Subject: Electric slide table, 50 mm stroke

Hello,

We build assembly machines and need a small electric slide table to replace the air slides in our pick, press and transfer stations. We expect to take 3,000 a year.

It must carry 5 kg lying flat, with the load's centre anywhere over the top fixing holes. Upright it carries 1 kg, and there the load may sink to its stop when power is cut. We need 400 mm/s, 5 m/s² with the full load, and a 35 N push for slow pressing. Repeatability should be ±0.05 mm, with at most 0.15 mm lost on reversal. It must survive a 250 N hand push on its front, along the travel, when fully back, and a static pitching moment of 26 N m.

Retracted, it has to fit 155 mm long, 85 mm wide and 60 mm high, leaving out the loose cables. The limit on mass is 1.4 kg. The stations are dry, at 5 to 40 °C, with some dust.

Our tooling is fixed:
- Top: six M5 in two rows 24 mm apart, at 40 mm pitch, with a 5 mm dowel hole and slot 40 mm apart on the centre-line.
- Front: two M5 30 mm apart, and a third midway, 7 mm higher.
- Base: two M6 45 mm apart, under the top's centre-line, with a 4 mm dowel hole and slot 45 mm apart. The same two places must also take M5 bolts from above.

Our controller stands in a cabinet. It supplies 24 V DC, 43 W running, counts incremental position signals, and cuts the power in an emergency stop. A table must unplug at one connector.

Your shop mills, turns, grinds and assembles. We assume the usual suppliers for castings, forgings, sheet metal, extrusions, plastics, rubber, sintered parts, heat treatment, plating and catalogue parts.

Regards

---

**What the load asks of the drive**

1. *Forces.* The slide itself will weigh about 0.4 kg, and the rotating parts act like another 0.9 kg. Flat, 5 m/s² needs (5 + 0.4 + 0.9) × 5 = 32 N. Upright, the weight is 1.4 × 9.81 = 14 N. Pressing needs 35 N. I allow 5 N for balls and wipers.

**A motor and a screw inside 155 × 85 × 60 mm**

2. *Motor beside the screw.* A 28 mm square stepper with its encoder is 77 mm long. In line behind the 119 mm of slide and bearings it makes 196 mm, which is too long. Below the screw, motor and nut bore take 28 + 17 = 45 mm and the guide and table 14 mm more. That leaves 1 mm for three walls. Side by side they fit a body 72.5 mm wide and 37 mm high, and a belt joins them at the rear.

**Turning 0.12 N m into a 35 N push**

3. *Screw, not a belt to the table.* The motor gives about 0.12 N m at a crawl and 0.10 N m at 2,400 rpm. A belt pulling the table from a 20-tooth, 2 mm pulley would give 0.12 / 0.00637 = 19 N, which is too little.

4. *Lead 10 mm.* 400 mm/s is then 2,400 rpm. An 8 mm screw with four starts has a 24° lead angle and is 74% efficient at a friction of 0.12; belt and bearings pass 95%. Thrust at a crawl is 2π × 0.12 × 0.74 × 0.95 / 0.01 = 53 N, or 48 N after friction. A 20 mm lead would leave about 23 N. A 5 mm lead would need 4,800 rpm, where a stepper has little torque left.

   The winding is chosen for the top speed. Full acceleration there needs (32 + 5) × 0.01 / (2π × 0.74 × 0.95) = 0.084 N m at 2,400 rpm. A 2 A, 1.7 mH winding gives 0.06 N m, enough for only 3.4 m/s². The motor is therefore wound with 0.6 of those turns, in thicker wire: 2 / 0.6 = 3.3 A and 1.7 × 0.6² = 0.6 mH. Torque and heat at a crawl stay the same. At 2,400 rpm, where the 24 V sets the limit, the torque rises to 0.06 / 0.6 = 0.10 N m.

5. *Nut and rod.* An acetal nut runs on a hardened, polished, nickel-plated stainless screw. It pushes a hollow stainless rod, 13 mm outside and 9 mm inside, which passes over the screw and drives the end plate. The nut's 16.85 mm collar slides in a 17 mm bore and supports the screw's free end.

6. *Bearings.* Two 626 ball bearings hold the rear end. A graded shim between their outer rings sets them back to back without play. Two lock nuts clamp the inner rings and a threaded stopper the outer ones.

7. *Belt 1:1.* It has 58 teeth, is 6 mm wide and runs on 38 mm centres. The motor sits on a sliding plate that sets 8 N in each strand. The screw's pulley has no flanges, so a new belt slides on without pulling a pulley.

**A guide that lets a bolt through its middle**

8. *Balls, not a plain slide.* With 5 kg over the front holes at full stroke, the load is 73 mm ahead of the guide's middle: 49 × 73 = 3,600 N mm. Plain faces reacting about 30 mm apart would carry 240 N in sum, and drag 29 N at a friction of 0.12. The whole thrust at 400 mm/s is 44 N, so 15 N would be left for the 32 N that acceleration needs.

9. *Our own block, not a bought rail.* The mounting bolts stand on the centre-line, and the front one needs a 9.5 mm hole for its head. That would cut a 12 mm miniature rail almost in two. A 27.6 mm wide block has room for it. The table is a hardened channel running over the block on two circuits of 32 balls of 3 mm, picked 5 µm oversize for preload. Block and table are stainless 420, because the ball contacts need hard steel.

10. *Table length.* Block, end covers and scrapers are 59.6 mm long. With 52 mm between the stops, the table needs 111.6 mm to keep them covered; it has 116.5 mm. A rubber-lipped scraper at each end keeps dust from the balls.

**Where the stroke ends**

11. *Front.* The rod's steel head meets the floor of the bore through a urethane ring. The load brings ½ × 5.4 × 0.4² = 0.43 J, and this blow bypasses the acetal nut.

12. *Rear.* The nut's collar meets a steel ring ahead of the bearings. This is the origin, found by stalling slowly, so it has no soft part. An emergency stop, though, can send the load into it at 400 mm/s: whether the acetal collar stands those 0.43 J must be worked out, or a buffer added.

**Cables that stay still**

13. The motor is in the fixed body, so its two 5 mm cables never flex with the stroke. They run in a duct beside it and leave through a soft grommet at the rear corner. A tie behind the grommet takes their pull. Both end in one latching plug under a hood.

**Making 3,000 a year**

- Body: its own aluminium extrusion, which gives motor bay, duct and rod way along the full length; then milled and anodised. Bore, bearing seat and stopper thread are all cut from the rear.
- Table and guide block: milled soft, hardened, then ground on the raceways.
- End plate: milled aluminium, to save moving mass.
- Screw, nut, rod, socket and stop rings: turned. The nut is cut from acetal rod.
- Covers, ball-turn parts, scraper lips, bumper, grommet and hood: moulded. The pulley cover's walls have 1° of draft.
- Scraper plates and ball retainers: stamped. Motor plate: laser cut.
- Bought: motor with encoder, bearings, balls, pulleys, belt, shims, plug and fasteners.

**Assembly and service**

1. Close the block's ends, load the greased balls and clip on the retainers.
2. Dowel and screw the guide to the body; slide the table on from the rear.
3. Fit the bearings to the screw and slip the stop ring over its thread. Fit bumper, socket and nut to the rod. Run the nut onto the screw, insert this unit from the rear and tighten the stopper.
4. Slide in the motor on its plate, fit the pulleys and belt, and lever the plate out to tension it.
5. Tie the cables, thread grommet and hood onto them and close both covers.
6. Screw on the end plate. Nip up the rod's screw with the table back, so that the rod centres itself. Tighten it with the table 10 mm out and a spanner on the socket. Last, crimp on the plug and push the hood over it.

For a belt change, the pulley cover comes off and the motor plate's two screws are loosened. Table, block and balls are a matched set and are replaced together.

**Check against the brief**

- Stroke 50 mm: met, with 1 mm spare at each end.
- Size: met. It is 137.8 × 74.8 × 51 mm over the grommet.
- Mass 1.4 kg: met, at about 1.2 kg.
- Push 35 N: met by calculation, with 48 N at a crawl and 39 N at 400 mm/s. Pressing upward with 1 kg leaves only 34 N; the buyer must say if that is needed, and the motor would then have to give more.
- Speed 400 mm/s: met by calculation, flat and upright. Upright needs 14 + 5 = 19 N of the 44 N thrust.
- 5 m/s² with 5 kg: met by calculation. At 400 mm/s the thrust is 2π × 0.10 × 0.74 × 0.95 / 0.01 = 44 N, or 39 N after friction, and 39 / 6.3 = 6.2 m/s². The screw's friction of 0.12 is a guess; at 0.18 the motor would need 0.096 N m, which its 0.10 N m only just covers. The friction and the torque at 2,400 rpm are to be measured on the first motors.
- Repeatability ±0.05 mm: to be tested. One encoder count is 10 / 800 = 0.0125 mm.
- Lost motion 0.15 mm: to be tested. The nut's thread is drawn with 0.135 mm of play and the rest adds about 0.02 mm: 0.155 mm, a miss unless the screw's coat fills some of it. Coat and thread tolerances must be fixed first.
- Hand push 250 N: met with the table back. The nut's face carries about 250 / 70 = 3.6 MPa, against about 65 MPa at yield. Further out, the screw runs back.
- Load 5 kg flat: to be tested for the guide's life. Over the front holes at full stroke it makes 3.6 N m in pitch, a seventh of the static moment.
- Moment 26 N m: to be tested. The last ball under load in each row takes about 180 N, or 260 N along its 45° contact. I estimate 3.3 GPa there, against a usual limit of 4.2 GPa. That limit is for 58 HRC; 420 reaches only about 50 to 55, so its own limit must be worked out, or a harder steel used.
- Fixings: met. Screws in the top must not enter more than 6.5 mm, since the guide block is 0.3 mm below. With M5 bolts from above, the rear one's head just touches the rubber of the rear scraper.
- Supply 24 V, 43 W, one connector: the connector and the incremental signals are met; the power and the motor's heat are to be tested. Full acceleration at 400 mm/s takes 2π × 40 × 0.084 = 21 W at the motor's shaft, which leaves 22 W for losses. The motor runs from 24 V, but the controller must also drive its two phases at 3.3 A, allow peaks of 2.5 A (60 W) and give the encoder 5 V, which is to be agreed.
- Dust and 5 to 40 °C: to be tested. The balls are wiped but the rod has no seal, so the front cover may need a wiper, and the nut's play shrinks as it warms.

Other weak spots: there is no brake, so an upright load sinks without power. At peak torque the belt's strands differ by 0.12 / 0.00637 = 19 N against 16 N of total tension, so one strand goes slack: the plate must set more than 19 / 2 = 9.5 N in each. The motor's screws have only 2 mm of thread, whose hold is still to be calculated. The nut's wear life needs a running test.

design.py (build123d, millimetres) builds the pieces and their assembly, and ends with product, the parts list, where each made piece names the folder of its shop programs. Its other words: bodies: what moves as one, the first standing still; joins: how the copies of a body hold; joints: a tree, each at 0 in the pose drawn; flexible: thin and springy; stops: copies that meet at the end of a range; couples: gears, screws, belts and cables; cables: drawn only; order: each copy with the way it comes from, and how far; show: about six seconds of the product at work; stands: false if it is held, hung or bolted down; mounted: what a wall, door or bench holds; in_place: wound, tied or threaded where it sits; carries: the load of its use; yearly: how many are made in a year; spec: the ratings, loads, sizes and flows of such a product; lead: screwed in along its way; drives: what moves each axis; tools: tool points with their payload. Part 1 of 2:

FILE: design.py
"""Electric slide table, size 16, stroke 50, lead 10, with the step motor beside the screw.

x runs from the end plate's front face to the rear, y = 0 is the middle of the table, z = 0 the base.
"""
import math

from build123d import *


LENGTH, WIDTH, HEIGHT = 135.5, 72.5, 51
STROKE, OVERTRAVEL = 50, 1
EDGE = 0.3  # broken edges and lead-ins
DRAFT, ROOT_R = 1, 0.4  # on mouldings: degrees, and the radius at the foot of ribs, bosses and pockets
TAP_DRILL = {2: 1.6, 2.5: 2.05, 3: 2.5, 4: 3.3, 5: 4.2, 6: 5.1}
CLEAR = {2: 2.4, 2.5: 2.9, 3: 3.4, 4: 4.5, 5: 5.5}

# Body
BODY_X, BODY_L, BODY_H = 13, 106, 37
BODY_END = BODY_X + BODY_L
NEAR = -25  # the label side
FAR = NEAR + WIDTH  # the motor side
LEDGE, LEDGE_LOW, LEDGE_HIGH = 3, 3.5, 32  # the four long edges are notched: a ledge, then a slope
SLOPE, CROWN_R, LEDGE_R = 30, 2.5, 0.8
PANEL_Z, PANEL_DEPTH = (7, 28), 0.5  # recess along the label side
RELIEF, RELIEFS_Y = 0.3, ((-14, -6), (6, 34))  # the base stands on three lands
MOUNT_X, MOUNT_PITCH, MOUNT_DEPTH = 18, 45, 12  # base face: 2 x M6, drilled through for bolts from above
MOUNTS = [(MOUNT_X + k * MOUNT_PITCH, 0) for k in range(2)]
BASE_DOWEL_X, BASE_DOWEL_D, BASE_DOWEL_DEPTH, BASE_SLOT_L = 28, 4, 4, 5  # base face: 4 H9 hole and slot
BAY_Y, BAY_H, BAY_R = (9.9, 39.8), 29, 2  # the motor's bay
DUCT_Y, DUCT_H = 45.5, 11.4  # cable duct beside the bay
VOID_Y, VOID_Z = (-17, -6), (4, 12)  # evens the extrusion's walls
SEAT_Y, SEAT_H, SEAT_R = (1, 40), 32.8, 2.5  # the motor plate slides in this recess

# Table
PLATE_T = 8  # the end plate, ahead of the table
TABLE_L, TABLE_W, TABLE_Z, TABLE_CHAMFER = 116.5, 45, 38.5, 2.2
LAND_Y, LAND_H = (8, 16), 0.4
DECK = HEIGHT - LAND_H
CHANNEL_W, CHANNEL_Z, CHANNEL_R = 30, 44.5, 0.5
WORK_X, WORK_PITCH, WORK_ROWS = 11, 40, 24  # tool face: 6 x M5, a 5 H9 dowel hole and its slot
WORK_HOLES = [(WORK_X + k * WORK_PITCH, side * WORK_ROWS / 2) for k in range(3) for side in (-1, 1)]
WORK_DOWEL_D, WORK_SLOT_L, WORK_DOWEL_DEPTH = 5, 6, 5
WORK_VENT_D = TAP_DRILL[5]  # through the floor of each; a dowel stands on the ledge round it
ACCESS_D = 10.5  # over the mounting bolts when the table is right back
ACCESS_HOLES = [(BODY_X + x - OVERTRAVEL - PLATE_T, y) for x, y in MOUNTS]
PLATE_SCREWS, PLATE_SCREW_DEPTH = [(-18, 45.5), (18, 45.5)], 8

# End plate
ROD_AXIS = (-12.5, 24)
PLATE_HOLES = [(-15, 37.3), (0, 44.3), (15, 37.3)]  # tool face: 3 x M5
PLATE_OUTLINE = [(-TABLE_W / 2, DECK - TABLE_CHAMFER), (-TABLE_W / 2, 20), (-17, 14.5), (-8, 14.5), (4, 25.5), (4, 32.5, 5.5), (19.5, 32.5), (TABLE_W / 2, 35.5),
                 (TABLE_W / 2, DECK - TABLE_CHAMFER), (TABLE_W / 2 - TABLE_CHAMFER, DECK), (TABLE_CHAMFER - TABLE_W / 2, DECK)]
HEAD_BORE = {4: (8, 4.1), 5: (9.5, 5.1)}  # counterbores: diameter, depth
LUG_Y, LUG_Z, LUG_H = (9, CHANNEL_W / 2 - 0.05), (41, CHANNEL_Z - 0.05), 0.8  # two lugs locate the plate in the channel

# Ball guide
BALL_D, BALLS = 3, 32  # balls in each of the two circuits
PRELOAD = 0.005  # balls come in steps of 0.001, and are picked this much over the gauged size of each table and block
RACE_Y, RACE_Z = 14.4, 41.1  # centre of the loaded balls
RACE_R = 1.62  # of the Gothic flanks
RACE_SHIFT = (RACE_R - BALL_D / 2) / math.sqrt(2)  # of each flank's centre from the ball's
RUNOUT_W, BLOCK_RUNOUT, TABLE_RUNOUT = 1.2, 1.7, 2.8  # groove between the flanks, for wheel, grease and retainer: width, and depth from the balls' centre
MOUTH_D, MOUTH_L, EASE, EASE_L = 3.4, 0.6, 0.02, 3  # the block's raceways open to the turn at each end, and are crowned behind that
TABLE_MOUTH_D = 3.8  # leads the table onto the preloaded balls
TURN_R, RETURN_D = 2.6, 3.3
TURN_Y, RETURN_Y = RACE_Y - TURN_R, RACE_Y - 2 * TURN_R
BLOCK_X, BLOCK_L, BLOCK_W, BLOCK_H = 20, 44, 27.6, 7.2
BLOCK_SCREWS, BLOCK_SCREW_DEPTH, BLOCK_HEAD_BORE = (21, 34), 9, (8, 4.2)
BLOCK_DOWELS, DOWEL_D, DOWEL_L = (3, 41), 3, 10
DOWEL_TIGHT, DOWEL_SLIP = DOWEL_D - 0.02, DOWEL_D + 0.03  # in the body, in the block
DOWEL_DRILL, DOWEL_HOLE_DEPTH = 2.8, 6
BLOCK_BOLT_X, BLOCK_BOLT_D = BODY_X + MOUNT_X - BLOCK_X, 9.5  # room for the front mounting bolt's head
CAP_T, CAP_W, CAP_V = 6.5, 29.4, (-3.4, 3.1)  # guide cover; its height about the balls' centre
CAP_SCREW_Y, CAP_HOLE_D, CAP_SCREW_DEPTH = 5.5, 2.2, 4.5
CAP_PEGS, PEG_D, PEG_HOLE_D, PEG_L = [(-2.9, -1.8), (2.9, -1.8)], 1.6, 1.7, 1.4
CAP_POCKET = (6, 3.7, 5)  # cored out behind the scraper
SPOOL_R, SPOOL_H, SPOOL_PLAY = 2, 4.4, 0.05  # return guide
GATE_ROOM_R = 1.25  # a notch at both ends of its nest clears the mark of its gate, whichever way round it lies
RETAINER_T, RETAINER_W, RETAINER_SLOT, RETAINER_PLAY = 0.6, 0.9, 0.8, 0.05  # a spring clip that keeps the balls in the block while the table is off
SCOOP_ANGLE, SCOOP_LEAD = 60, 0.3  # its ends follow the turn this far, and lift the balls out of the table's raceway on a tangent
LEG_Z, LEG_END, HOOK_H, HOOK_L = 4.9, 7.8, 0.5, 1.2  # its legs lie this far from the block, and hook into the covers
SCRAPER_W, SCRAPER_T, LIP_T, LIP_HOLE_D = 26, 0.5, 0.8, 4.4
LIP_EDGE, LIP_TAPER, LIP_SQUEEZE = 0.3, 0.6, 0.05  # the lip thins to an edge, which presses into the raceway

# Screw, nut and rod
SCREW_D, ROOT_D, LEAD, STARTS, FLANK = 8, 6.2, 10, 4, 15
PITCH = LEAD / STARTS
SCREW_GROOVE, NUT_GROOVE = 1.05, 1.05  # width at the bottom of each groove: 0.135 of backlash, with room for the screw's coat and for the nut to grow when warm
NUT_MINOR, NUT_MAJOR = 6.5, 8.2
BEARING_X, BEARING_BORE, BEARING_D, BEARING_W = 99, 6, 19, 6  # two of size 626
BEARING_INNER, BEARING_OUTER = 10.2, 15.4  # shoulders of the rings
PAIR_SHIM_BORE, PAIR_SHIM_T = 13, 0.1  # a shim between the outer rings sets the pair back to back; it is picked 0.02 over their measured end play
BEARING_END = BEARING_X + 2 * BEARING_W + PAIR_SHIM_T
INNER_X = BEARING_X + PAIR_SHIM_T / 2
SHIM_D, SHIM_T = 12, 0.5
THREAD_L, LOCK_THREAD_L, LOCK_PITCH, LOCK_RELIEF = 72.5, 6.8, 0.75, 1.5
SCREW_X = INNER_X - SHIM_T - THREAD_L
LOCK_NUT_X, LOCK_NUT_H = INNER_X + 2 * BEARING_W, 3  # two thin M6 nuts, jammed against each other
LOCK_Z = LOCK_NUT_X - SCREW_X - EDGE  # the lock nuts' thread starts just inside the second bearing
SHAFT_D, FLAT_DEPTH, FLAT_L = 5, 0.5, 6  # pulley seats of screw and motor
ORIGIN_T, ORIGIN_BORE, RING_PLAY = 3, 13, 0.06
ORIGIN_X = BEARING_X - ORIGIN_T
STOPPER_THREAD, STOPPER_L, STOPPER_BORE, STOPPER_NOSE, STOPPER_SLOT = 20, 7.5, 15.4, (18.4, 2), (3, 1.5)  # M20 x 1
STOPPER_DEPTH = 7
FINE_PITCH = 1
BORE_D, BORE_DRILL, BORE_SHORT, ROD_WAY_D = 17, 16.5, 0.5, 14  # the nut's bore is reamed to just short of its floor
COLLAR_D, COLLAR_L, SPIGOT_L = 16.85, 8, 10
COLLAR_X = ORIGIN_X - OVERTRAVEL - COLLAR_L
NUT_X = COLLAR_X - SPIGOT_L
NUT_PHASE = (SCREW_X + PITCH / 2 - NUT_X) % PITCH
ROD_D, ROD_BORE, ROD_EDGE = 13, 9, 0.2
ROD_HEAD_D, ROD_HEAD_L = 16, 14  # the steel head ends the stroke and keeps the table on; the nut takes no part of that blow
ROD_THREAD, ROD_REAR_TAP, ROD_MOUTH_D = 12, 11, 12.2  # M12 x 1 for the nut
SOCKET_THREAD, ROD_FRONT_TAP = 10, 11  # M10 x 1 for the socket
NECK_UNDER, NECK_L = 1.4, 2.5  # thread relief on nut and socket
BUMPER_L, BUMPER_STRETCH = 4, 0.2  # urethane ring ahead of the rod's head: it gives about 1 mm when 5 kg run into it at 400 mm/s
BUMPER_X = COLLAR_X - ROD_HEAD_L - BUMPER_L
STEP_X = BUMPER_X - STROKE - OVERTRAVEL  # the bumper meets the bore's floor 1 mm past full stroke
SOCKET_HEAD_L, SOCKET_L, SOCKET_FLATS, SOCKET_FLAT_L = 8, 16.5, 11, 7  # flats for a common 11 mm spanner
ROD_X = PLATE_T + SOCKET_HEAD_L
ROD_L = COLLAR_X - ROD_X
LOCK_PIN_D, LOCK_PIN_L, LOCK_PIN_R, LOCK_PIN_SUNK = 1.5, 10, 6.6, 0.2  # ISO 8740 grooved pin: keys the nut to a notch in the rod
LOCK_PIN_RIDGES, NOTCH_W, NOTCH_L = 1.6, 1.7, 2.5
PIN_HOLES, NOTCHES = 5, 6  # a vernier: a hole and a notch line up every 12 degrees, which is 0.03 along the thread

# Belt drive
BELT_PITCH, BELT_TEETH, BELT_W, PULLEY_TEETH = 2, 58, 6, 20
BELT_BACK, BELT_LAND, BELT_TOOTH = 0.38, 0.25, [(0.22, 0.7), (0.48, 0.47), (0.65, 0)]
CENTRES = (BELT_TEETH - PULLEY_TEETH) * BELT_PITCH / 2
PITCH_R = PULLEY_TEETH * BELT_PITCH / (2 * math.pi)
PULLEY_R = PITCH_R - BELT_LAND
GROOVE_DEPTH, GROOVE_TOP, GROOVE_BOTTOM, GROOVE_R = 0.75, 1.3, 1.1, 0.4
PULLEY_L, PULLEY_FACE, FLANGE_D, FLANGE_T = 12.5, 7, 16, 0.5  # on the motor: flanged, and flush with the shaft's end
SCREW_PULLEY_L, SCREW_PULLEY_FACE, HUB_D = 14, 10, 11  # on the screw: against the lock nut, and without flanges, so that the belt slides on
SCREW_PULLEY_X = LOCK_NUT_X + 2 * LOCK_NUT_H
SCREW_L = SCREW_PULLEY_X + SCREW_PULLEY_L - SCREW_X
SET_SCREW_D, SET_SCREW_L, SET_SCREW_IN = 3, 3, 2.3
SET_SCREWS = [(90, SHAFT_D / 2 - FLAT_DEPTH), (180, SHAFT_D / 2)]  # angle, and radius of the tip: one on the flat, one on the round

# Motor with encoder
MOTOR_Z = 18.5
BELT_ANGLE = math.asin((MOTOR_Z - ROD_AXIS[1]) / CENTRES)
MOTOR_AXIS = (ROD_AXIS[0] + CENTRES * math.cos(BELT_ANGLE), MOTOR_Z)
MOTOR_S, MOTOR_L, MOTOR_CHAMFER, MOTOR_FRONT, MOTOR_REAR = 28, 64, 2.5, 6, 8  # NEMA 11 flange: pilot 22, 4 x M2.5 at 23, 2.5 deep
MOTOR_PILOT, MOTOR_HOLES, MOTOR_HOLE_DEPTH, MOTOR_SHAFT_L = 22, 23, 2.5, 15
ROTOR_D, ENCODER_L, ENCODER_WALL, DISC_D = 15, 13, 1.2, 18
MOTOR_PLATE_T, MOTOR_PLATE_Y, MOTOR_PLATE_H = 2, (2, 39.4), 32.4
MOTOR_X = BODY_END - MOTOR_PLATE_T
PULLEY_X = MOTOR_X + MOTOR_SHAFT_L - PULLEY_L
TENSION_SCREWS, TENSION, TENSION_DEPTH = [(6.5, MOTOR_Z - 13), (6.5, MOTOR_Z + 13)], 2, 7.5  # the plate slides to set 8 N in each strand of the belt
PRY_W, PRY_DEPTH = 5, 2  # notch in its edge, between the belt's strands, where a screwdriver levers it out

# Covers, grommet and cables
FRONT_T, FRONT_R = 3, 0.6
FRONT_SCREWS, FRONT_HEAD_BORE, FRONT_SCREW_DEPTH = [(NEAR + 3.5, 6.5), (FAR - 3.5, 6.5), (FAR - 3.5, 28.5)], (4.8, 1.7), 6
FRONT_RIB, FRONT_RIB_H, FRONT_RIB_PLAY = 1.4, 2, 0.4  # locates the cover in the motor's bay
REAR_L, REAR_WALL, REAR_CORNER = LENGTH - BODY_END, 1.6, (6, 10.5)
REAR_SCREWS, REAR_SCREW_DEPTH = [(NEAR + 4, 7.5), (FAR - 4, 28)], 7
BOSS_D, BOSS_BORE, BOSS_FLOOR, BOSS_SPIGOT = 7.6, 5, 2.5, (4.7, 1.2)
DIMPLE_D, DIMPLE_DEPTH, FRONT_DIMPLE, REAR_DIMPLE = 3.2, 0.3, (10.5, 17.5), (-2.5, 18)
CABLE_D, CABLE_Z, CABLE_Y = 5, 15.5, 42.3  # two cables, one above the other
CABLE_EXIT, CABLE_ANGLE = (13, 43.1), 30  # where they cross the pulley cover's corner
SLOT_Y, SLOT_H = 38, 12  # the grommet's slot in the pulley cover
GROMMET_T, GROMMET_H, GROMMET_X, GROMMET_Y, GROMMET_R = 2.3, 16, -3, 32, 1.6
SLIT_W = 0.5  # a slit runs from each cable to the edge of its outer flange
BARB_T, BARB_H = 2, 2  # the grommet's flange behind the wall
CABLE_SQUEEZE = 0.5  # the grommet grips both cables
TIE_AT, TIE_W, TIE_T, TIE_SQUEEZE, TIE_HEAD = (4.5, 41.2), 2.5, 1, 0.2, (5, 4.7, 3.6)  # a tie behind the grommet takes the cables' pull
HOOD_L, HOOD_W, HOOD_H, HOOD_R, HOOD_WALL = 65, 20.4, 18.6, 2, 1
HOOD_TAPER, HOOD_NECK = (30, 54), 12.1
HOOD_AT, HOOD_ANGLE = (77.6, -87.1), 25
PLUG_Z, PLUG_L, PLUG_H, PLUG_NOSE, PLUG_PITCH, PLUG_WAYS = 19, 12, 11.5, 7, 3, 5  # two rows of five ways
HOOD_STRETCH = 0.5  # over the plug's shoulders

BASE = (Align.CENTER, Align.CENTER, Align.MIN)
TOP = (Align.CENTER, Align.CENTER, Align.MAX)


def tan(degrees):
    return math.tan(math.radians(degrees))


def outline(corners):
    """A face through corners (u, v), or (u, v, radius) where they are rounded."""
    with BuildSketch() as face:
        Polygon(*[c[:2] for c in corners], align=None)
        for u, v, radius in (c for c in corners if len(c) == 3):
            fillet(face.vertices().sort_by_distance((u, v, 0))[0], radius)
    return face.sketch


def box_corners(us, vs, radius=None):
    return [(u, v, radius) if radius else (u, v) for u, v in ((us[0], vs[0]), (us[1], vs[0]), (us[1], vs[1]), (us[0], vs[1]))]


def about(middle, size):
    return middle - size / 2, middle + size / 2


def turned(profile):
    """The half section (radius, z) of a round piece, ready to revolve about z."""
    return Plane.XZ * outline(profile)


def tapped(size, depth):
    """A blind tapped hole down from the origin, drilled three pitches deeper, ending in the drill's point."""
    drill = TAP_DRILL[size]
    full = depth + 3 * (size - drill)
    with BuildPart() as hole:
        revolve(turned([(0, 0), (0, -full - drill / 2 / tan(59)), (drill / 2, -full), (drill / 2, -depth), (size / 2, -depth), (size / 2, 0)]), Axis.Z)
    return hole.part


def front_face(x=0):
    """A face that looks to the front; its places are (-y, z)."""
    return Plane((x, 0, 0), x_dir=(0, -1, 0), z_dir=(-1, 0, 0))


def radial(angle, radius, z):
    """A place at radius from the z axis, looking outward."""
    return Rot(0, 0, angle) * Pos(radius, 0, z) * Rot(0, 90, 0)


def from_front(places):
    return [(-y, z) for y, z in places]


# ---------------------------------------------------------------- body and covers

def housing_corners(floor):
    """The outline that body and covers share, anticlockwise in (y, z) from the motor side's foot."""
    foot, crown = LEDGE + (LEDGE_LOW - floor) * tan(SLOPE), LEDGE + (BODY_H - LEDGE_HIGH) * tan(SLOPE)
    side = [(foot, floor, LEDGE_R), (LEDGE, LEDGE_LOW), (0, LEDGE_LOW, LEDGE_R), (0, LEDGE_HIGH, LEDGE_R), (LEDGE, LEDGE_HIGH), (crown, BODY_H, CROWN_R)]
    return [(FAR - c[0], *c[1:]) for c in side] + [(NEAR + c[0], *c[1:]) for c in side[::-1]]


def body_corners():
    corners = housing_corners(0)
    panel = [(NEAR, PANEL_Z[1]), (NEAR + PANEL_DEPTH, PANEL_Z[1] - PANEL_DEPTH), (NEAR + PANEL_DEPTH, PANEL_Z[0] + PANEL_DEPTH), (NEAR, PANEL_Z[0])]
    reliefs = [c for a, b in RELIEFS_Y for c in ((a, 0), (a + RELIEF, RELIEF), (b - RELIEF, RELIEF), (b, 0))]
    return corners[:9] + panel + corners[9:] + reliefs


def bay_corners():
    (low, high), (duct_low, duct_high) = about(MOTOR_Z, BAY_H), about(CABLE_Z, DUCT_H)
    return [(BAY_Y[0], low, BAY_R), (BAY_Y[1], low, BAY_R), (BAY_Y[1], duct_low, 1), (DUCT_Y, duct_low, BAY_R), (DUCT_Y, duct_high, BAY_R),
            (BAY_Y[1], duct_high, 1), (BAY_Y[1], high, BAY_R), (BAY_Y[0], high, BAY_R)]


def make_body():
    rear, top = Plane.YZ.offset(BODY_L), Plane.XY.offset(BODY_H)
    with BuildPart() as body:
        with BuildSketch(Plane.YZ):
            add(outline(body_corners()))
            add(outline(bay_corners()), mode=Mode.SUBTRACT)
            add(outline(box_corners(VOID_Y, VOID_Z, BAY_R)), mode=Mode.SUBTRACT)
            with Locations(ROD_AXIS):
                Circle(ROD_WAY_D / 2, mode=Mode.SUBTRACT)
        extrude(amount=BODY_L, dir=(1, 0, 0))
        with Locations(rear), Locations(ROD_AXIS):  # nut's bore, bearing seat, stopper's thread
            Hole(BORE_DRILL / 2, BODY_END - STEP_X)
            Hole(BORE_D / 2, BODY_END - STEP_X - BORE_SHORT)
            Hole(BEARING_D / 2, BODY_END - ORIGIN_X)
            CounterSinkHole(STOPPER_THREAD / 2, STOPPER_THREAD / 2 + EDGE, STOPPER_DEPTH, 90)
        with BuildSketch(rear):
            add(outline(box_corners(SEAT_Y, about(MOTOR_Z, SEAT_H), SEAT_R)))
        extrude(amount=MOTOR_PLATE_T, dir=(-1, 0, 0), mode=Mode.SUBTRACT)
        with Locations(rear.offset(-MOTOR_PLATE_T)), Locations(*TENSION_SCREWS):
            add(tapped(3, TENSION_DEPTH), mode=Mode.SUBTRACT)
        with Locations(rear), Locations(*REAR_SCREWS):
            add(tapped(2.5, REAR_SCREW_DEPTH), mode=Mode.SUBTRACT)
            Hole(BOSS_BORE / 2, BOSS_SPIGOT[1] + EDGE)
        with Locations(front_face()), Locations(*from_front(FRONT_SCREWS)):
            add(tapped(2, FRONT_SCREW_DEPTH), mode=Mode.SUBTRACT)
        with Locations(top), Locations(*[(BLOCK_X - BODY_X + x, 0) for x in BLOCK_SCREWS]):
            add(tapped(4, BLOCK_SCREW_DEPTH), mode=Mode.SUBTRACT)
        with Locations(top), Locations(*[(BLOCK_X - BODY_X + x, 0) for x in BLOCK_DOWELS]):
            CounterSinkHole(DOWEL_TIGHT / 2, DOWEL_D / 2 + EDGE, DOWEL_L / 2, 90)
            Hole(DOWEL_DRILL / 2, DOWEL_HOLE_DEPTH)
        with Locations(-Plane.XY), Locations(*MOUNTS):
            Hole(TAP_DRILL[6] / 2)
            CounterSinkHole(3, 3 + EDGE, MOUNT_DEPTH, 90)
        with BuildSketch():
            with Locations((BASE_DOWEL_X, 0)):
                Circle(BASE_DOWEL_D / 2)
            with Locations((BASE_DOWEL_X + MOUNT_PITCH, 0)):
                SlotOverall(BASE_SLOT_L, BASE_DOWEL_D)
        extrude(amount=BASE_DOWEL_DEPTH, mode=Mode.SUBTRACT)
    return body.part


def make_front_cover():
    rib_y, rib_z = (BAY_Y[0] + FRONT_RIB_PLAY, BAY_Y[1] - FRONT_RIB_PLAY), about(MOTOR_Z, BAY_H - 2 * FRONT_RIB_PLAY)
    with BuildPart() as cover:
        extrude(Plane.YZ * outline(housing_corners(RELIEF)), FRONT_T, dir=(-1, 0, 0))
        fillet(cover.faces().sort_by(Axis.X)[0].edges(), FRONT_R)
        with BuildSketch(Plane.YZ):
            rib = add(outline(box_corners(rib_y, rib_z, BAY_R)))
            offset(rib, -FRONT_RIB, mode=Mode.SUBTRACT)
        extrude(amount=FRONT_RIB_H, dir=(1, 0, 0))
        floor = cover.faces().filter_by(Plane.YZ).sort_by_distance((0, MOTOR_AXIS[0], MOTOR_Z))[0]
        fillet(floor.edges(), ROOT_R)
        with Locations(front_face(-FRONT_T)):
            with Locations(*from_front([ROD_AXIS])):
                Hole(ROD_WAY_D / 2)
            with Locations(*from_front(FRONT_SCREWS)):
                CounterBoreHole(CLEAR[2] / 2, FRONT_HEAD_BORE[0] / 2, FRONT_HEAD_BORE[1])
            with Locations(*from_front([FRONT_DIMPLE])):
                Hole(DIMPLE_D / 2, DIMPLE_DEPTH)
    return cover.part


def rear_plan(inset, start=-12):
    """The pulley cover from above, in (x, y), moved in by inset."""
    cut_x, cut_y = REAR_CORNER
    slant = cut_x / cut_y
    corner = lambda y_in: REAR_L - cut_x + slant * y_in - inset * math.hypot(1, slant)  # x on the cut corner, y_in from the side
    knee = inset + (REAR_L - cut_x) * tan(DRAFT)
    half = [(start, inset + start * tan(DRAFT)), (corner(knee), knee), (REAR_L - inset, cut_y + inset * (math.hypot(1, slant) - 1) / slant)]
    return [(x, NEAR + y) for x, y in half] + [(x, FAR - y) for x, y in half[::-1]]


def rear_tier(z0, z1, inset, taper, radius):
    """One level of the pulley cover from z0 to z1; its far face leans in toward the rear by the draft."""
    up = math.copysign(1, z1 - z0)
    with BuildPart() as tier:
        with BuildSketch(Plane((0, 0, z0), x_dir=(1, 0, 0), z_dir=(0, 0, up))):
            add(outline([(x, up * y) for x, y in rear_plan(inset)]))
        extrude(amount=abs(z1 - z0) + 0.5, taper=taper)
        split(bisect_by=Plane((0, 0, z1), z_dir=(tan(DRAFT), 0, up)), keep=Keep.BOTTOM)
        fillet([e for e in tier.edges() if e.center().X > -6 and abs(e.center().Z - z0) > 0.1], radius)
        split(bisect_by=Plane.YZ)
    return tier.part


def rear_envelope(wall=0):
    """The pulley cover as a solid, or with wall the room inside it."""
    under = 3  # the sloped levels start this far inside the middle one
    inset = LEDGE - under * tan(SLOPE) + wall / math.cos(math.radians(SLOPE))
    middle = (LEDGE_LOW + LEDGE_HIGH) / 2
    with BuildPart() as envelope:
        add(rear_tier(middle, LEDGE_HIGH - wall, wall, 0, LEDGE_R))
        add(rear_tier(middle, LEDGE_LOW + wall, wall, 0, LEDGE_R))
        add(rear_tier(LEDGE_HIGH - under, BODY_H - wall, inset, SLOPE, LEDGE_R if wall else CROWN_R))
        add(rear_tier(LEDGE_LOW + under, RELIEF + wall, inset, SLOPE, LEDGE_R))
    return envelope.part


def grommet_slot(play=0):
    """Opens toward the rear by the draft."""
    with BuildPart() as slot:
        for x in (0, REAR_L + 1):
            with BuildSketch(Plane.YZ.offset(x)):
                add(outline(box_corners((SLOT_Y + play - x * tan(DRAFT), FAR + 5), about(CABLE_Z, SLOT_H - 2 * play + 2 * x * tan(DRAFT)))))
        loft()
    return slot.part


def rear_openings():
    """What is formed from outside: the counterbores, the grommet's slot and the dimple."""
    with BuildPart() as openings:
        add(grommet_slot())
        with Locations(Plane.YZ.offset(BOSS_FLOOR)), Locations(*REAR_SCREWS):
            Cone(BOSS_BORE / 2, BOSS_BORE / 2 + REAR_L * tan(0.6 * DRAFT), REAR_L, align=BASE)
        with Locations(Plane.YZ.offset(REAR_L - DIMPLE_DEPTH)), Locations(REAR_DIMPLE):
            Cylinder(DIMPLE_D / 2, 1, align=BASE)
    return openings.part


def rear_room():
    """The room for the belt drive, less the two screw bosses."""
    with BuildPart() as room:
        add(rear_envelope(REAR_WALL))
        with Locations(Plane.YZ), Locations(*REAR_SCREWS):
            Cone(BOSS_D / 2, BOSS_D / 2 + REAR_L * tan(0.6 * DRAFT), REAR_L, align=BASE, mode=Mode.SUBTRACT)
        fillet([e for e in room.edges(Select.NEW) if e.center().X > ROOT_R], ROOT_R)
    return room.part


def make_pulley_cover():
    with BuildPart() as cover:
        add(rear_envelope())
        add(rear_room(), mode=Mode.SUBTRACT)
        add(rear_openings(), mode=Mode.SUBTRACT)
        with Locations(Plane.YZ), Locations(*REAR_SCREWS):
            Cylinder(BOSS_SPIGOT[0] / 2, BOSS_SPIGOT[1], align=TOP)  # locates the cover in the body
            Cylinder(CLEAR[2.5] / 2, 2 * BOSS_FLOOR + 1, mode=Mode.SUBTRACT)
    return cover.part


def grommet_band(outer, inner, x0, y0, height):
    """A strip that follows the pulley cover's corner on the motor side, between two insets."""
    path = lambda inset: [(x0, FAR - inset), *rear_plan(inset)[4:2:-1], (REAR_L - inset, y0)]
    with BuildPart() as band:
        extrude(Plane.XY.offset(CABLE_Z) * outline(path(outer) + path(inner)[::-1]), height / 2, both=True)
    return band.part


def cable_holes(length=14):
    """Two holes that run into each other, from inside the grommet outward."""
    with BuildPart() as holes:
        with BuildSketch(Plane((*CABLE_EXIT, CABLE_Z), x_dir=(0, 0, 1), z_dir=(1, tan(CABLE_ANGLE), 0)).offset(-REAR_WALL - GROMMET_T - BARB_T)):
            with GridLocations(CABLE_D, 0, 2, 1):
                Circle((CABLE_D - CABLE_SQUEEZE) / 2)
            Rectangle(CABLE_D, CABLE_D / 2)
        extrude(amount=length)
    return holes.part


def grommet_slits(length=10):
    """Through the outer flange, along the cables' way out."""
    along = [CABLE_EXIT, (REAR_L, FAR - REAR_CORNER[1]), (REAR_L, GROMMET_Y - 1)]
    plan = outline(along + [(x + length, y + length * tan(CABLE_ANGLE)) for x, y in (along[-1], along[0])])
    with BuildPart() as slits:
        for z in about(CABLE_Z, CABLE_D):
            extrude(Plane.XY.offset(z) * plan, SLIT_W / 2, both=True)
    return slits.part


def make_grommet():
    seat = REAR_WALL + 0.1
    with BuildPart() as neck:
        add(grommet_band(-0.5, seat + BARB_T, 0.2, SLOT_Y - 2, GROMMET_H))
        add(grommet_slot(0.03), mode=Mode.INTERSECT)
    with BuildPart() as barbs:  # catch behind the cover's wall, above and below the slot
        add(grommet_band(seat, seat + BARB_T, 0.2, SLOT_Y - 2, SLOT_H + 2 * BARB_H + REAR_L * tan(DRAFT)))
        split(bisect_by=Plane.XZ.offset(-SLOT_Y), keep=Keep.BOTTOM)
    with BuildPart() as grommet:
        add(grommet_band(-GROMMET_T, 0, GROMMET_X, GROMMET_Y, GROMMET_H))
        outside = [f for f in grommet.faces() if f.normal_at().dot(Vector(1, 1, 0)) > 0.5]
        corners = [e for e in grommet.edges() if abs(e.length - GROMMET_T) < 0.01]
        fillet([*{e for f in outside for e in f.edges()}, *corners], GROMMET_R)
        add(neck.part)
        add(barbs.part)
        add(cable_holes(), mode=Mode.SUBTRACT)
        add(grommet_slits(), mode=Mode.SUBTRACT)
        with Locations((TIE_AT[0] + TIE_W / 2, TIE_AT[1], CABLE_Z)):  # the tie bears on this step
            Box(REAR_L, CABLE_D + 2 * TIE_T, 2 * GROMMET_H, align=(Align.MAX, Align.CENTER, Align.CENTER), mode=Mode.SUBTRACT)
    return grommet.part


def make_cable_tie():
    """Drawn tight round both cables, its head below them; the tail is cut off."""
    bundle = CABLE_D - TIE_SQUEEZE
    with BuildPart() as tie:
        with BuildSketch(Plane.YZ):
            SlotCenterToCenter(CABLE_D, bundle + 2 * TIE_T, rotation=90)
            SlotCenterToCenter(CABLE_D, bundle, rotation=90, mode=Mode.SUBTRACT)
        extrude(amount=TIE_W / 2, both=True)
        with Locations((0, 0, -(CABLE_D + bundle + TIE_T) / 2)):
            Box(*TIE_HEAD, align=TOP)
    return tie.part


def hood_size(z):
    """Width, height and corner radius at z from the mouth: square, then blending into the round neck."""
    t = min(max((z - HOOD_TAPER[0]) / (HOOD_TAPER[1] - HOOD_TAPER[0]), 0), 1)
    blend, lean = t * t * (3 - 2 * t), 2 * tan(DRAFT)
    neck = HOOD_NECK + lean * (HOOD_L - z)
    width, height = ((size - lean * z) * (1 - blend) + neck * blend for size in (HOOD_W, HOOD_H))
    return width, height, HOOD_R * (1 - blend) + 0.49 * neck * blend


def hood_envelope(wall=0):
    rows = 26
    with BuildPart() as envelope:
        for z in (HOOD_L * k / rows for k in range(rows + 1)):
            width, height, radius = hood_size(z)
            with BuildSketch(Plane.XY.offset(z)):
                RectangleRounded(width - 2 * wall, height - 2 * wall, radius - wall)
        loft()
    return envelope.part


def make_hood():
    with BuildPart() as hood:
        add(hood_envelope())
        add(hood_envelope(HOOD_WALL), mode=Mode.SUBTRACT)
    return hood.part


# ---------------------------------------------------------------- table and guide

def raceway(centre, toward, gap=0):
    """A Gothic groove that touches a ball at two points, 45 degrees above and below its middle."""
    with BuildSketch() as groove:
        for side, mode in ((1, Mode.ADD), (-1, Mode.INTERSECT)):
            with Locations((centre[0] - toward * RACE_SHIFT, centre[1] + side * RACE_SHIFT)):
                Circle(RACE_R - gap, mode=mode)
    return groove.sketch


def runout(centre, toward, depth, gap=0):
    return outline(box_corners(sorted((centre[0], centre[0] + toward * (depth - gap))), about(centre[1], RUNOUT_W - 2 * gap)))


def mouth_profile(length=EASE_L):
    """(radius, distance from the block's end) about the balls' line: the mouth, then the crowning."""
    return [(MOUTH_D / 2, 0), (BALL_D / 2 + EASE, MOUTH_L), (BALL_D / 2 + EASE * (1 - length / EASE_L), MOUTH_L + length)]


def table_corners():
    half, leg = TABLE_W / 2, CHANNEL_W / 2
    side = [(leg, CHANNEL_Z, CHANNEL_R), (leg, TABLE_Z + EDGE), (leg + EDGE, TABLE_Z), (half - EDGE, TABLE_Z), (half, TABLE_Z + EDGE), (half, DECK - TABLE_CHAMFER),
            (half - TABLE_CHAMFER, DECK), (LAND_Y[1], DECK), (LAND_Y[1], HEIGHT), (LAND_Y[0], HEIGHT), (LAND_Y[0], DECK)]
    return side + [(-c[0], *c[1:]) for c in side[::-1]]


def make_table():
    with BuildPart() as table:
        with BuildSketch(Plane.YZ):
            add(outline(table_corners()))
            for side in (-1, 1):
                add(raceway((side * RACE_Y, RACE_Z), side), mode=Mode.SUBTRACT)
                add(runout((side * RACE_Y, RACE_Z), side, TABLE_RUNOUT), mode=Mode.SUBTRACT)
        extrude(amount=TABLE_L, dir=(1, 0, 0))
        with Locations(Plane.XY.offset(HEIGHT)), Locations(*WORK_HOLES):
            CounterSinkHole(2.5, 2.5 + EDGE, HEIGHT - CHANNEL_Z, 90)
        with Locations(Plane.XY.offset(DECK)):
            with Locations(*ACCESS_HOLES):
                CounterSinkHole(ACCESS_D / 2, ACCESS_D / 2 + EDGE, DECK - CHANNEL_Z, 90)
            with Locations((WORK_X, 0)):
                Hole(WORK_DOWEL_D / 2, WORK_DOWEL_DEPTH)
            with Locations((WORK_X, 0), (WORK_X + WORK_PITCH, 0)):
                Hole(WORK_VENT_D / 2)
        with BuildSketch(Plane.XY.offset(DECK)), Locations((WORK_X + WORK_PITCH, 0)):
            SlotOverall(WORK_SLOT_L, WORK_DOWEL_D)
        extrude(amount=-WORK_DOWEL_DEPTH, mode=Mode.SUBTRACT)
        with Locations(front_face()):
            with Locations(*from_front(PLATE_SCREWS)):
                add(tapped(4, PLATE_SCREW_DEPTH), mode=Mode.SUBTRACT)
            with Locations((-RACE_Y, RACE_Z), (RACE_Y, RACE_Z)):
                Cone(0, TABLE_MOUTH_D / 2, TABLE_MOUTH_D / 2 / tan(30), align=TOP, mode=Mode.SUBTRACT)
    return table.part


def lug_corners(side):
    return box_corners(sorted(side * y for y in LUG_Y), LUG_Z, 1)


def make_end_plate():
    with BuildPart() as plate:
        extrude(Plane.YZ * outline(PLATE_OUTLINE), PLATE_T, dir=(1, 0, 0))
        chamfer(plate.faces().sort_by(Axis.X)[0].edges(), EDGE)
        for side in (-1, 1):
            extrude(Plane.YZ.offset(PLATE_T) * outline(lug_corners(side)), LUG_H, dir=(1, 0, 0))
        with Locations(front_face()):
            for size, places in ((4, PLATE_SCREWS), (5, [ROD_AXIS])):
                with Locations(*from_front(places)):
                    CounterBoreHole(CLEAR[size] / 2, HEAD_BORE[size][0] / 2, HEAD_BORE[size][1])
            with Locations(*from_front(PLATE_HOLES)):
                CounterSinkHole(2.5, 2.5 + EDGE, counter_sink_angle=90)
    return plate.part


def make_guide_block():
    race_z = RACE_Z - BODY_H
    mouth = [(r, -z) for r, z in mouth_profile(2 * EASE_L)]
    with BuildPart() as lead_in:
        revolve(turned([(0, 0), *mouth, (0, mouth[-1][1])]), Axis.Z)
    with BuildPart() as block:
        with BuildSketch(Plane.YZ):
            Rectangle(BLOCK_W, BLOCK_H, align=(Align.CENTER, Align.MIN))
            for side in (-1, 1):
                add(raceway((side * RACE_Y, race_z), -side), mode=Mode.SUBTRACT)
                add(runout((side * RACE_Y, race_z), -side, BLOCK_RUNOUT), mode=Mode.SUBTRACT)
                with Locations((side * RETURN_Y, race_z)):
                    Circle(RETURN_D / 2, mode=Mode.SUBTRACT)
        extrude(amount=BLOCK_L, dir=(1, 0, 0))
        with Locations(Plane.XY.offset(BLOCK_H)):
            with Locations(*[(x, 0) for x in BLOCK_SCREWS]):
                CounterBoreHole(CLEAR[4] / 2, BLOCK_HEAD_BORE[0] / 2, BLOCK_HEAD_BORE[1])
            with Locations((BLOCK_BOLT_X, 0)):
                Hole(BLOCK_BOLT_D / 2)
        floors = block.edges().filter_by(GeomType.CIRCLE).filter_by_position(Axis.Z, 1, BLOCK_H - 1)
        fillet([e for e in floors if abs(2 * e.radius - BLOCK_HEAD_BORE[0]) < 0.01], CHANNEL_R)
        with Locations(-Plane.XY), Locations(*[(x, 0) for x in BLOCK_DOWELS]):
            CounterSinkHole(DOWEL_SLIP / 2, DOWEL_D / 2 + EDGE, counter_sink_angle=90)
        for end in (front_face(), Plane.YZ.offset(BLOCK_L)):
            with Locations(end):
                with Locations((-CAP_SCREW_Y, race_z), (CAP_SCREW_Y, race_z)):
                    add(tapped(2, CAP_SCREW_DEPTH), mode=Mode.SUBTRACT)
                with Locations(*[(y, race_z + z) for y, z in CAP_PEGS]):
                    Hole(PEG_HOLE_D / 2, PEG_L + EDGE)
                with Locations((-RACE_Y, race_z), (RACE_Y, race_z)):
                    add(lead_in.part, mode=Mode.SUBTRACT)
    return block.part


def ball_turns():
    """The balls' way round at one end of the block, and the return guides' nests."""
    with BuildSketch() as section:
        Rectangle(TURN_R, RETURN_D, align=(Align.MIN, Align.CENTER))
        Rectangle(SPOOL_R + SPOOL_PLAY, SPOOL_H + 2 * SPOOL_PLAY, align=(Align.MIN, Align.CENTER))
        with Locations((TURN_R, 0)):
            Circle(RETURN_D / 2)
        add(outline([(0, CAP_V[0] - GATE_ROOM_R), (GATE_ROOM_R, CAP_V[0]), (GATE_ROOM_R, CAP_V[1]), (0, CAP_V[1] + GATE_ROOM_R)]))
    with BuildPart() as turns:
        for side in (-1, 1):
            revolve(Pos(side * TURN_Y, 0) * section.sketch, Axis((side * TURN_Y, 0, 0), (0, 1, 0)))
    return turns.part


def retainer_end():
    """One end of the retainer in (y, distance from the block): the scoop, the leg with its hook, and the back."""
    wall, angle = TURN_R + RETURN_D / 2, math.radians(SCOOP_ANGLE)
    knee = wall * tan(SCOOP_ANGLE / 2)
    tip_y, tip_z = TURN_Y + wall - (knee + SCOOP_LEAD) * math.sin(angle), knee + (knee + SCOOP_LEAD) * math.cos(angle)
    hook = [(LEG_END + HOOK_L, LEG_Z), (LEG_END + HOOK_L, LEG_Z - HOOK_H), (LEG_END, LEG_Z)]
    return [(TURN_Y + wall, knee, wall), (tip_y, tip_z), (tip_y, LEG_Z), *hook, (LEG_END, LEG_Z + RETAINER_W), (TURN_Y + wall + RETAINER_W, LEG_Z + RETAINER_W, RETAINER_W)]


def retainer_corners():
    half = [(BLOCK_L / 2 + z, y, *radius) for y, z, *radius in retainer_end()]
    return half + [(-x, *rest) for x, *rest in half[::-1]]


def make_retainer():
    with BuildPart() as retainer:
        extrude(outline(retainer_corners()), RETAINER_T, dir=(0, 0, 1))
    return retainer.part


def retainer_slot(side):
    """Its seat in the cover, with a pit for the hook and room for the leg to spring."""
    seat, floor, hook = retainer_end()[1][0], LEG_Z - RETAINER_PLAY, LEG_END + HOOK_L + RETAINER_PLAY
    corners = [(CAP_W, TURN_R), (seat, TURN_R), (seat, floor), (hook, floor), (hook, floor - HOOK_H), (LEG_END - EDGE, floor - HOOK_H), (LEG_END - EDGE, CAP_T), (CAP_W, CAP_T)]
    return Plane.XZ * outline([(side * y, z) for y, z in corners])


def make_guide_cover():
    """z points away from the block; the origin lies between the two rows of balls."""
    with BuildPart() as cover:
        with BuildSketch():
            add(outline(box_corners(about(0, CAP_W), CAP_V, CHANNEL_R)))
        extrude(amount=CAP_T, taper=DRAFT)
        add(ball_turns(), mode=Mode.SUBTRACT)
        for side in (-1, 1):
            extrude(retainer_slot(side), RETAINER_SLOT / 2, both=True, mode=Mode.SUBTRACT)
        with Locations(*CAP_PEGS):
            Cone(PEG_D / 2 - 0.05, PEG_D / 2, PEG_L, align=TOP)
        with GridLocations(2 * CAP_SCREW_Y, 0, 2, 1):
            Hole(CAP_HOLE_D / 2)
        with BuildSketch(Plane.XY.offset(CAP_T)):
            RectangleRounded(*CAP_POCKET[:2], 1)
        extrude(amount=-CAP_POCKET[2], taper=DRAFT, mode=Mode.SUBTRACT)
        fillet(cover.faces(Select.LAST).sort_by(Axis.Z)[0].edges(), ROOT_R)
    return cover.part


def make_return_guide():
    with BuildPart() as guide:
        with BuildSketch():
            Rectangle(SPOOL_R, SPOOL_H, align=(Align.MIN, Align.CENTER))
            with Locations((TURN_R, 0)):
                Circle(RETURN_D / 2, mode=Mode.SUBTRACT)
        revolve(axis=Axis((0, 0, 0), (0, -1, 0)), revolution_arc=180)
    return guide.part


def scraper_corners():
    return box_corners(about(0, SCRAPER_W), CAP_V, CHANNEL_R)


def make_scraper_plate():
    with BuildPart() as plate:
        extrude(outline(scraper_corners()), SCRAPER_T, dir=(0, 0, 1))
        with GridLocations(2 * CAP_SCREW_Y, 0, 2, 1):
            Hole(CAP_HOLE_D / 2)
    return plate.part


def make_scraper_lip():
    top = SCRAPER_T + LIP_T
    edge = Plane.XY.offset(top - LIP_EDGE)
    with BuildPart() as lip:
        extrude(outline(box_corners(about(0, CHANNEL_W - 0.2), CAP_V, CHANNEL_R)), top, dir=(0, 0, 1))
        for side in (-1, 1):
            centre = (side * RACE_Y, 0)
            loft([raceway(centre, side, LIP_TAPER), edge * raceway(centre, side, -LIP_SQUEEZE)])
            extrude(edge * (raceway(centre, side, -LIP_SQUEEZE) + runout(centre, side, TABLE_RUNOUT, 0.1)), LIP_EDGE, dir=(0, 0, 1))
        extrude(outline(scraper_corners()), SCRAPER_T, dir=(0, 0, 1), mode=Mode.SUBTRACT)
        with GridLocations(2 * CAP_SCREW_Y, 0, 2, 1):
            Hole(LIP_HOLE_D / 2)
    return lip.part


HALF_CIRCUIT = BLOCK_L + math.pi * TURN_R
BALL_WAYS = [(k + 0.5) * 2 * HALF_CIRCUIT / BALLS for k in range(BALLS)]


def ball_centre(along, side):
    """The place along a circuit: loaded row, rear turn, return bore, front turn."""
    back, s = divmod(along % (2 * HALF_CIRCUIT), HALF_CIRCUIT)
    way, angle = -1 if back else 1, max(s - BLOCK_L, 0) / TURN_R
    x = BLOCK_X + BLOCK_L / 2 + way * (min(s, BLOCK_L) - BLOCK_L / 2 + TURN_R * math.sin(angle))
    return Vector(x, side * (TURN_Y + way * TURN_R * math.cos(angle)), RACE_Z)


# ---------------------------------------------------------------- screw, nut and rod

def thread_grooves(bottom_r, open_r, bottom_w, z0, z1, phase):
    """The trapezoidal grooves of all four starts, a turn at a time; one crosses +x at z = phase."""
    open_w = bottom_w + 2 * abs(open_r - bottom_r) * tan(FLANK)
    section = turned([(bottom_r, -bottom_w / 2), (open_r, -open_w / 2), (open_r, open_w / 2), (bottom_r, bottom_w / 2)])
    turn = sweep(section, Helix(LEAD, LEAD, bottom_r), is_frenet=True)
    return [Pos(0, 0, phase + k * PITCH) * turn for k in range(math.floor((z0 - phase) / PITCH) - STARTS, math.ceil((z1 - phase) / PITCH) + 1)]


def screw_profile():
    journal, seat = BEARING_BORE / 2, SHAFT_D / 2
    lock = LOCK_Z + LOCK_THREAD_L
    return [(SCREW_D / 2 - 1, 0), (SCREW_D / 2, 1), (SCREW_D / 2, THREAD_L), (journal, THREAD_L), (journal, LOCK_Z - LOCK_RELIEF), (seat, LOCK_Z - LOCK_RELIEF), (seat, LOCK_Z),
            (journal, LOCK_Z), (journal, lock - 0.5), (seat, lock), (seat, SCREW_L - EDGE), (seat - EDGE, SCREW_L)]


def make_lead_screw():
    grooves = thread_grooves(ROOT_D / 2, SCREW_D / 2 + 0.2, SCREW_GROOVE, 0, THREAD_L, 0)
    with BuildPart() as screw:
        revolve(turned([(0, 0), *screw_profile(), (0, SCREW_L)]), Axis.Z)
        add(grooves, mode=Mode.SUBTRACT, clean=False)
        with Locations((0, SHAFT_D / 2 - FLAT_DEPTH, SCREW_L)):
            Box(SHAFT_D, SHAFT_D, FLAT_L, align=(Align.CENTER, Align.MIN, Align.MAX), mode=Mode.SUBTRACT)
    return screw.part


def nut_profile():
    thread, neck, collar, length = ROD_THREAD / 2, (ROD_THREAD - NECK_UNDER) / 2, COLLAR_D / 2, SPIGOT_L + COLLAR_L
    return [(thread - 0.7, 0), (thread, 0.7), (thread, SPIGOT_L - NECK_L), (neck, SPIGOT_L - NECK_L), (neck, SPIGOT_L),
            (collar - EDGE, SPIGOT_L), (collar, SPIGOT_L + EDGE), (collar, length - EDGE), (collar - EDGE, length)]


def make_screw_nut():
    length = SPIGOT_L + COLLAR_L
    grooves = thread_grooves(NUT_MAJOR / 2, NUT_MINOR / 2 - 0.2, NUT_GROOVE, 0, length, NUT_PHASE)
    with BuildPart() as nut:
        revolve(turned([*nut_profile(), (NUT_MINOR / 2, length), (NUT_MINOR / 2, 0)]), Axis.Z)
        for groove in grooves:
            add(groove, mode=Mode.SUBTRACT)
        with Locations((0, 0, SPIGOT_L)), PolarLocations(LOCK_PIN_R, PIN_HOLES, 90):
            Cylinder(LOCK_PIN_D / 2, COLLAR_L, align=BASE, mode=Mode.SUBTRACT)
    return nut.part


def rod_profile():
    shank, head, shoulder = ROD_D / 2, ROD_HEAD_D / 2, ROD_L - ROD_HEAD_L
    return [(shank - ROD_EDGE, 0), (shank, ROD_EDGE), (shank, shoulder), (head - ROD_EDGE, shoulder), (head, shoulder + ROD_EDGE), (head, ROD_L - ROD_EDGE), (head - ROD_EDGE, ROD_L)]


def make_rod():
    with BuildPart() as rod:
        revolve(turned([(ROD_BORE / 2, 0), *rod_profile(), (ROD_BORE / 2, ROD_L)]), Axis.Z)
        with Locations(-Plane.XY):
            CounterSinkHole(SOCKET_THREAD / 2, SOCKET_THREAD / 2 + ROD_EDGE, ROD_FRONT_TAP, 90)
        with Locations((0, 0, ROD_L)):
            Hole((ROD_THREAD - FINE_PITCH) / 2, ROD_REAR_TAP + 1.5 * FINE_PITCH)
            CounterBoreHole(ROD_THREAD / 2, ROD_MOUTH_D / 2, NOTCH_L, ROD_REAR_TAP)
            with PolarLocations(ROD_HEAD_D / 2, NOTCHES, 90):
                Box(ROD_HEAD_D / 2, NOTCH_W, NOTCH_L, align=TOP, mode=Mode.SUBTRACT)
    return rod.part


def make_bumper():
    return ring(ROD_D - BUMPER_STRETCH, ROD_HEAD_D, BUMPER_L)


def socket_profile():
    head, thread, neck = ROD_D / 2, SOCKET_THREAD / 2, (SOCKET_THREAD - NECK_UNDER) / 2
    return [(head - EDGE, 0), (head, EDGE), (head, SOCKET_HEAD_L), (neck, SOCKET_HEAD_L), (neck, SOCKET_HEAD_L + NECK_L),
            (thread, SOCKET_HEAD_L + NECK_L), (thread, SOCKET_L - 0.7), (thread - 0.7, SOCKET_L)]


def make_socket():
    with BuildPart() as socket:
        revolve(turned([(0, 0), *socket_profile(), (0, SOCKET_L)]), Axis.Z)
        with Locations(-Plane.XY):
            CounterSinkHole(2.5, 2.5 + EDGE, counter_sink_angle=90)
        with GridLocations(SOCKET_FLATS + ROD_D, 0, 2, 1):
            Box(ROD_D, ROD_D, SOCKET_FLAT_L, align=BASE, mode=Mode.SUBTRACT)
    return socket.part


def make_origin_stopper():
    with BuildPart() as ring:
        Cylinder((BEARING_D - RING_PLAY) / 2, ORIGIN_T, align=BASE)
        chamfer(ring.edges().filter_by(GeomType.CIRCLE), ROD_EDGE)
        Hole(ORIGIN_BORE / 2)
    return ring.part


def stopper_profile():
    nose, thread = STOPPER_NOSE[0] / 2, STOPPER_THREAD / 2
    return [(nose - EDGE, 0), (nose, EDGE), (nose, STOPPER_NOSE[1]), (thread, STOPPER_NOSE[1] + thread - nose), (thread, STOPPER_L - 0.6), (thread - 0.6, STOPPER_L)]

def make_bearing_stopper():
    with BuildPart() as stopper:
        revolve(turned([(STOPPER_BORE / 2, 0), *stopper_profile(), (STOPPER_BORE / 2, STOPPER_L)]), Axis.Z)
        with Locations((0, 0, STOPPER_L)), PolarLocations(0, 2, angular_range=180):  # for a peg socket
            Box(2 * STOPPER_THREAD, *STOPPER_SLOT, align=TOP, mode=Mode.SUBTRACT)
    return stopper.part


# ---------------------------------------------------------------- belt drive and motor

def pulley_section():
    groove = [(-GROOVE_DEPTH, -GROOVE_BOTTOM / 2, GROOVE_R), (0.1, -GROOVE_TOP / 2), (0.1, GROOVE_TOP / 2), (-GROOVE_DEPTH, GROOVE_BOTTOM / 2, GROOVE_R)]
    with BuildSketch() as section:
        Circle(PULLEY_R)
        with PolarLocations(PULLEY_R, PULLEY_TEETH, 180 / PULLEY_TEETH):
            add(outline(groove), mode=Mode.SUBTRACT)
    return section.sketch


def pulley(length, face, hub_d, flange_t=0):
    """A stock pulley: the flange if it has one, the teeth, and the hub with two set screws."""
    with BuildPart() as wheel:
        with Locations((0, 0, flange_t + face)):
            Cylinder(hub_d / 2, length - flange_t - face, align=BASE)
        chamfer(wheel.edges().group_by(Axis.Z)[-1], EDGE)
        extrude(Plane.XY.offset(flange_t) * pulley_section(), face, dir=(0, 0, 1))
        if flange_t:
            Cylinder(FLANGE_D / 2, flange_t, align=BASE)
        with Locations(-Plane.XY):
            CounterSinkHole(SHAFT_D / 2 + 0.01, SHAFT_D / 2 + 2 * EDGE, counter_sink_angle=90)
        with Locations(*[radial(angle, 0, length - SET_SCREW_IN) for angle, _ in SET_SCREWS]):
            Cylinder(SET_SCREW_D / 2, hub_d, align=BASE, mode=Mode.SUBTRACT)
    return wheel.part


def make_pulley():
    return pulley(PULLEY_L, PULLEY_FACE, FLANGE_D, FLANGE_T)


def make_screw_pulley():
    return pulley(SCREW_PULLEY_L, SCREW_PULLEY_FACE, HUB_D)


def belt_point(s, out):
    """The point s along the pitch line, clockwise from the top of the screw's pulley, and out from it."""
    back, s = divmod(s, BELT_TEETH * BELT_PITCH / 2)
    way, angle = -1 if back else 1, max(s - CENTRES, 0) / PITCH_R
    return CENTRES / 2 + way * (min(s, CENTRES) - CENTRES / 2 + (PITCH_R + out) * math.sin(angle)), way * (PITCH_R + out) * math.cos(angle)


def make_belt():
    tooth = [(-u, depth) for u, depth in BELT_TOOTH[::-1]] + BELT_TOOTH
    inside = [belt_point((k + 0.5) * BELT_PITCH + u, -BELT_LAND - depth) for k in range(BELT_TEETH) for u, depth in tooth]
    with BuildPart() as belt:
        with BuildSketch():
            with Locations((CENTRES / 2, 0)):
                SlotCenterToCenter(CENTRES, 2 * (PITCH_R + BELT_BACK))
            Polygon(*inside[::-1], align=None, mode=Mode.SUBTRACT)
        extrude(amount=BELT_W / 2, both=True)
    return belt.part


def motor_plate_corners():
    """About the motor's axis, with a notch for the cables and one to lever at."""
    (near, far), half = (y - MOTOR_AXIS[0] for y in MOTOR_PLATE_Y), MOTOR_PLATE_H / 2
    low, high = about(CABLE_Z - MOTOR_Z, 2 * CABLE_D)
    under, over = about(near * math.tan(BELT_ANGLE), PRY_W)
    pry = [(near, over), (near + PRY_DEPTH, over, 0.5), (near + PRY_DEPTH, under, 0.5), (near, under)]
    return [(near, -half, SEAT_R), (far, -half, SEAT_R), (far, low - 1), (far - 1, low), (far - 1, high), (far, high + 1), (far, half, SEAT_R), (near, half, SEAT_R), *pry]


MOTOR_SCREWS = [(u * MOTOR_HOLES / 2, v * MOTOR_HOLES / 2) for u in (-1, 1) for v in (-1, 1)]
TENSION_SLOTS = [(y - MOTOR_AXIS[0], z - MOTOR_Z) for y, z in TENSION_SCREWS]
PILOT_HOLE_D = MOTOR_PILOT + 0.3


def make_motor_plate():
    with BuildPart() as plate:
        with BuildSketch():
            add(outline(motor_plate_corners()))
            Circle(PILOT_HOLE_D / 2, mode=Mode.SUBTRACT)
            with Locations(*MOTOR_SCREWS):
                Circle(CLEAR[2.5] / 2, mode=Mode.SUBTRACT)
            with Locations(*TENSION_SLOTS):
                SlotCenterToCenter(TENSION, CLEAR[3], mode=Mode.SUBTRACT)
        extrude(amount=MOTOR_PLATE_T)
    return plate.part


def motor_section(inset=0):
    with BuildSketch() as section:
        Rectangle(MOTOR_S - 2 * inset, MOTOR_S - 2 * inset)
        chamfer(section.vertices(), MOTOR_CHAMFER)
    return section.sketch


def cable_outlet(level, z0, z1):
    """Turns the leads to the rear, into the cable that lies level above the cables' middle."""
    v = about(CABLE_Z + level - MOTOR_Z, CABLE_D - 0.2)
    reach = CABLE_Y - MOTOR_AXIS[0] + CABLE_D / 2
    with BuildPart() as outlet:
        extrude(Plane.XY.offset(z0) * outline([(MOTOR_S / 2 - 0.5, v[0]), (reach, v[0], 2), (reach, v[1], 2), (MOTOR_S / 2 - 0.5, v[1])]), z1 - z0, dir=(0, 0, 1))
    return outlet.part


def make_motor_caps():
    with BuildPart() as caps:
        extrude(motor_section(), -MOTOR_FRONT)
        Cylinder(MOTOR_PILOT / 2, MOTOR_PLATE_T, align=BASE)
        extrude(Plane.XY.offset(-MOTOR_L) * motor_section(), MOTOR_REAR)
        add(cable_outlet(-CABLE_D / 2, 1 - MOTOR_L, MOTOR_REAR - 1 - MOTOR_L))
        Hole(SHAFT_D / 2 + 0.05)
        with Locations(*MOTOR_SCREWS):
            Hole(2.5 / 2, MOTOR_HOLE_DEPTH)
    return caps.part


def make_motor_stator():
    with BuildPart() as stator:
        extrude(Plane.XY.offset(-MOTOR_FRONT) * motor_section(), MOTOR_FRONT + MOTOR_REAR - MOTOR_L)
        Hole(ROTOR_D / 2 + 0.15)
    return stator.part


def make_motor_rotor():
    with BuildPart() as rotor:
        with Locations((0, 0, MOTOR_SHAFT_L)):
            Cylinder(SHAFT_D / 2, MOTOR_SHAFT_L + MOTOR_L + ENCODER_L - 3, align=TOP)
        chamfer(rotor.edges().group_by(Axis.Z)[-1], EDGE)
        with Locations((0, SHAFT_D / 2 - FLAT_DEPTH, MOTOR_SHAFT_L)):
            Box(SHAFT_D, SHAFT_D, FLAT_L, align=(Align.CENTER, Align.MIN, Align.MAX), mode=Mode.SUBTRACT)
        with Locations((0, 0, -MOTOR_FRONT - 0.1)):
            Cylinder(ROTOR_D / 2, MOTOR_L - MOTOR_FRONT - MOTOR_REAR - 0.2, align=TOP)
    return rotor.part


def make_encoder_cap():
    with BuildPart() as cap:
        extrude(motor_section(), -ENCODER_L)
        add(cable_outlet(CABLE_D / 2, 2 - ENCODER_L, -2))
        extrude(motor_section(ENCODER_WALL), ENCODER_WALL - ENCODER_L, mode=Mode.SUBTRACT)
    return cap.part


def make_encoder_board():
    """The reader board on two posts, with the fork sensor that the disc runs through."""
    with BuildPart() as board:
        extrude(Plane.XY.offset(-2) * motor_section(ENCODER_WALL + 0.3), -1)
        Hole(SHAFT_D / 2 + 1)
        with GridLocations(0, 19, 1, 2):
            Cylinder(2, 2, align=TOP)
        with Locations((DISC_D / 2, 0, -3)):
            Box(6, 7, 5, align=TOP)
        with Locations((0, 0, -5)):
            Cylinder(DISC_D / 2 + 0.5, 1.5, align=TOP, mode=Mode.SUBTRACT)
    return board.part


def make_encoder_disc():
    with BuildPart() as disc:
        with Locations((0, 0, -5.5)):
            Cylinder(DISC_D / 2, 0.5, align=TOP)
            Cylinder(SHAFT_D / 2 + 1.5, 4, align=TOP)
        Hole(SHAFT_D / 2)
    return disc.part


def plug_ways():
    return GridLocations(PLUG_PITCH, PLUG_PITCH, PLUG_WAYS, 2)
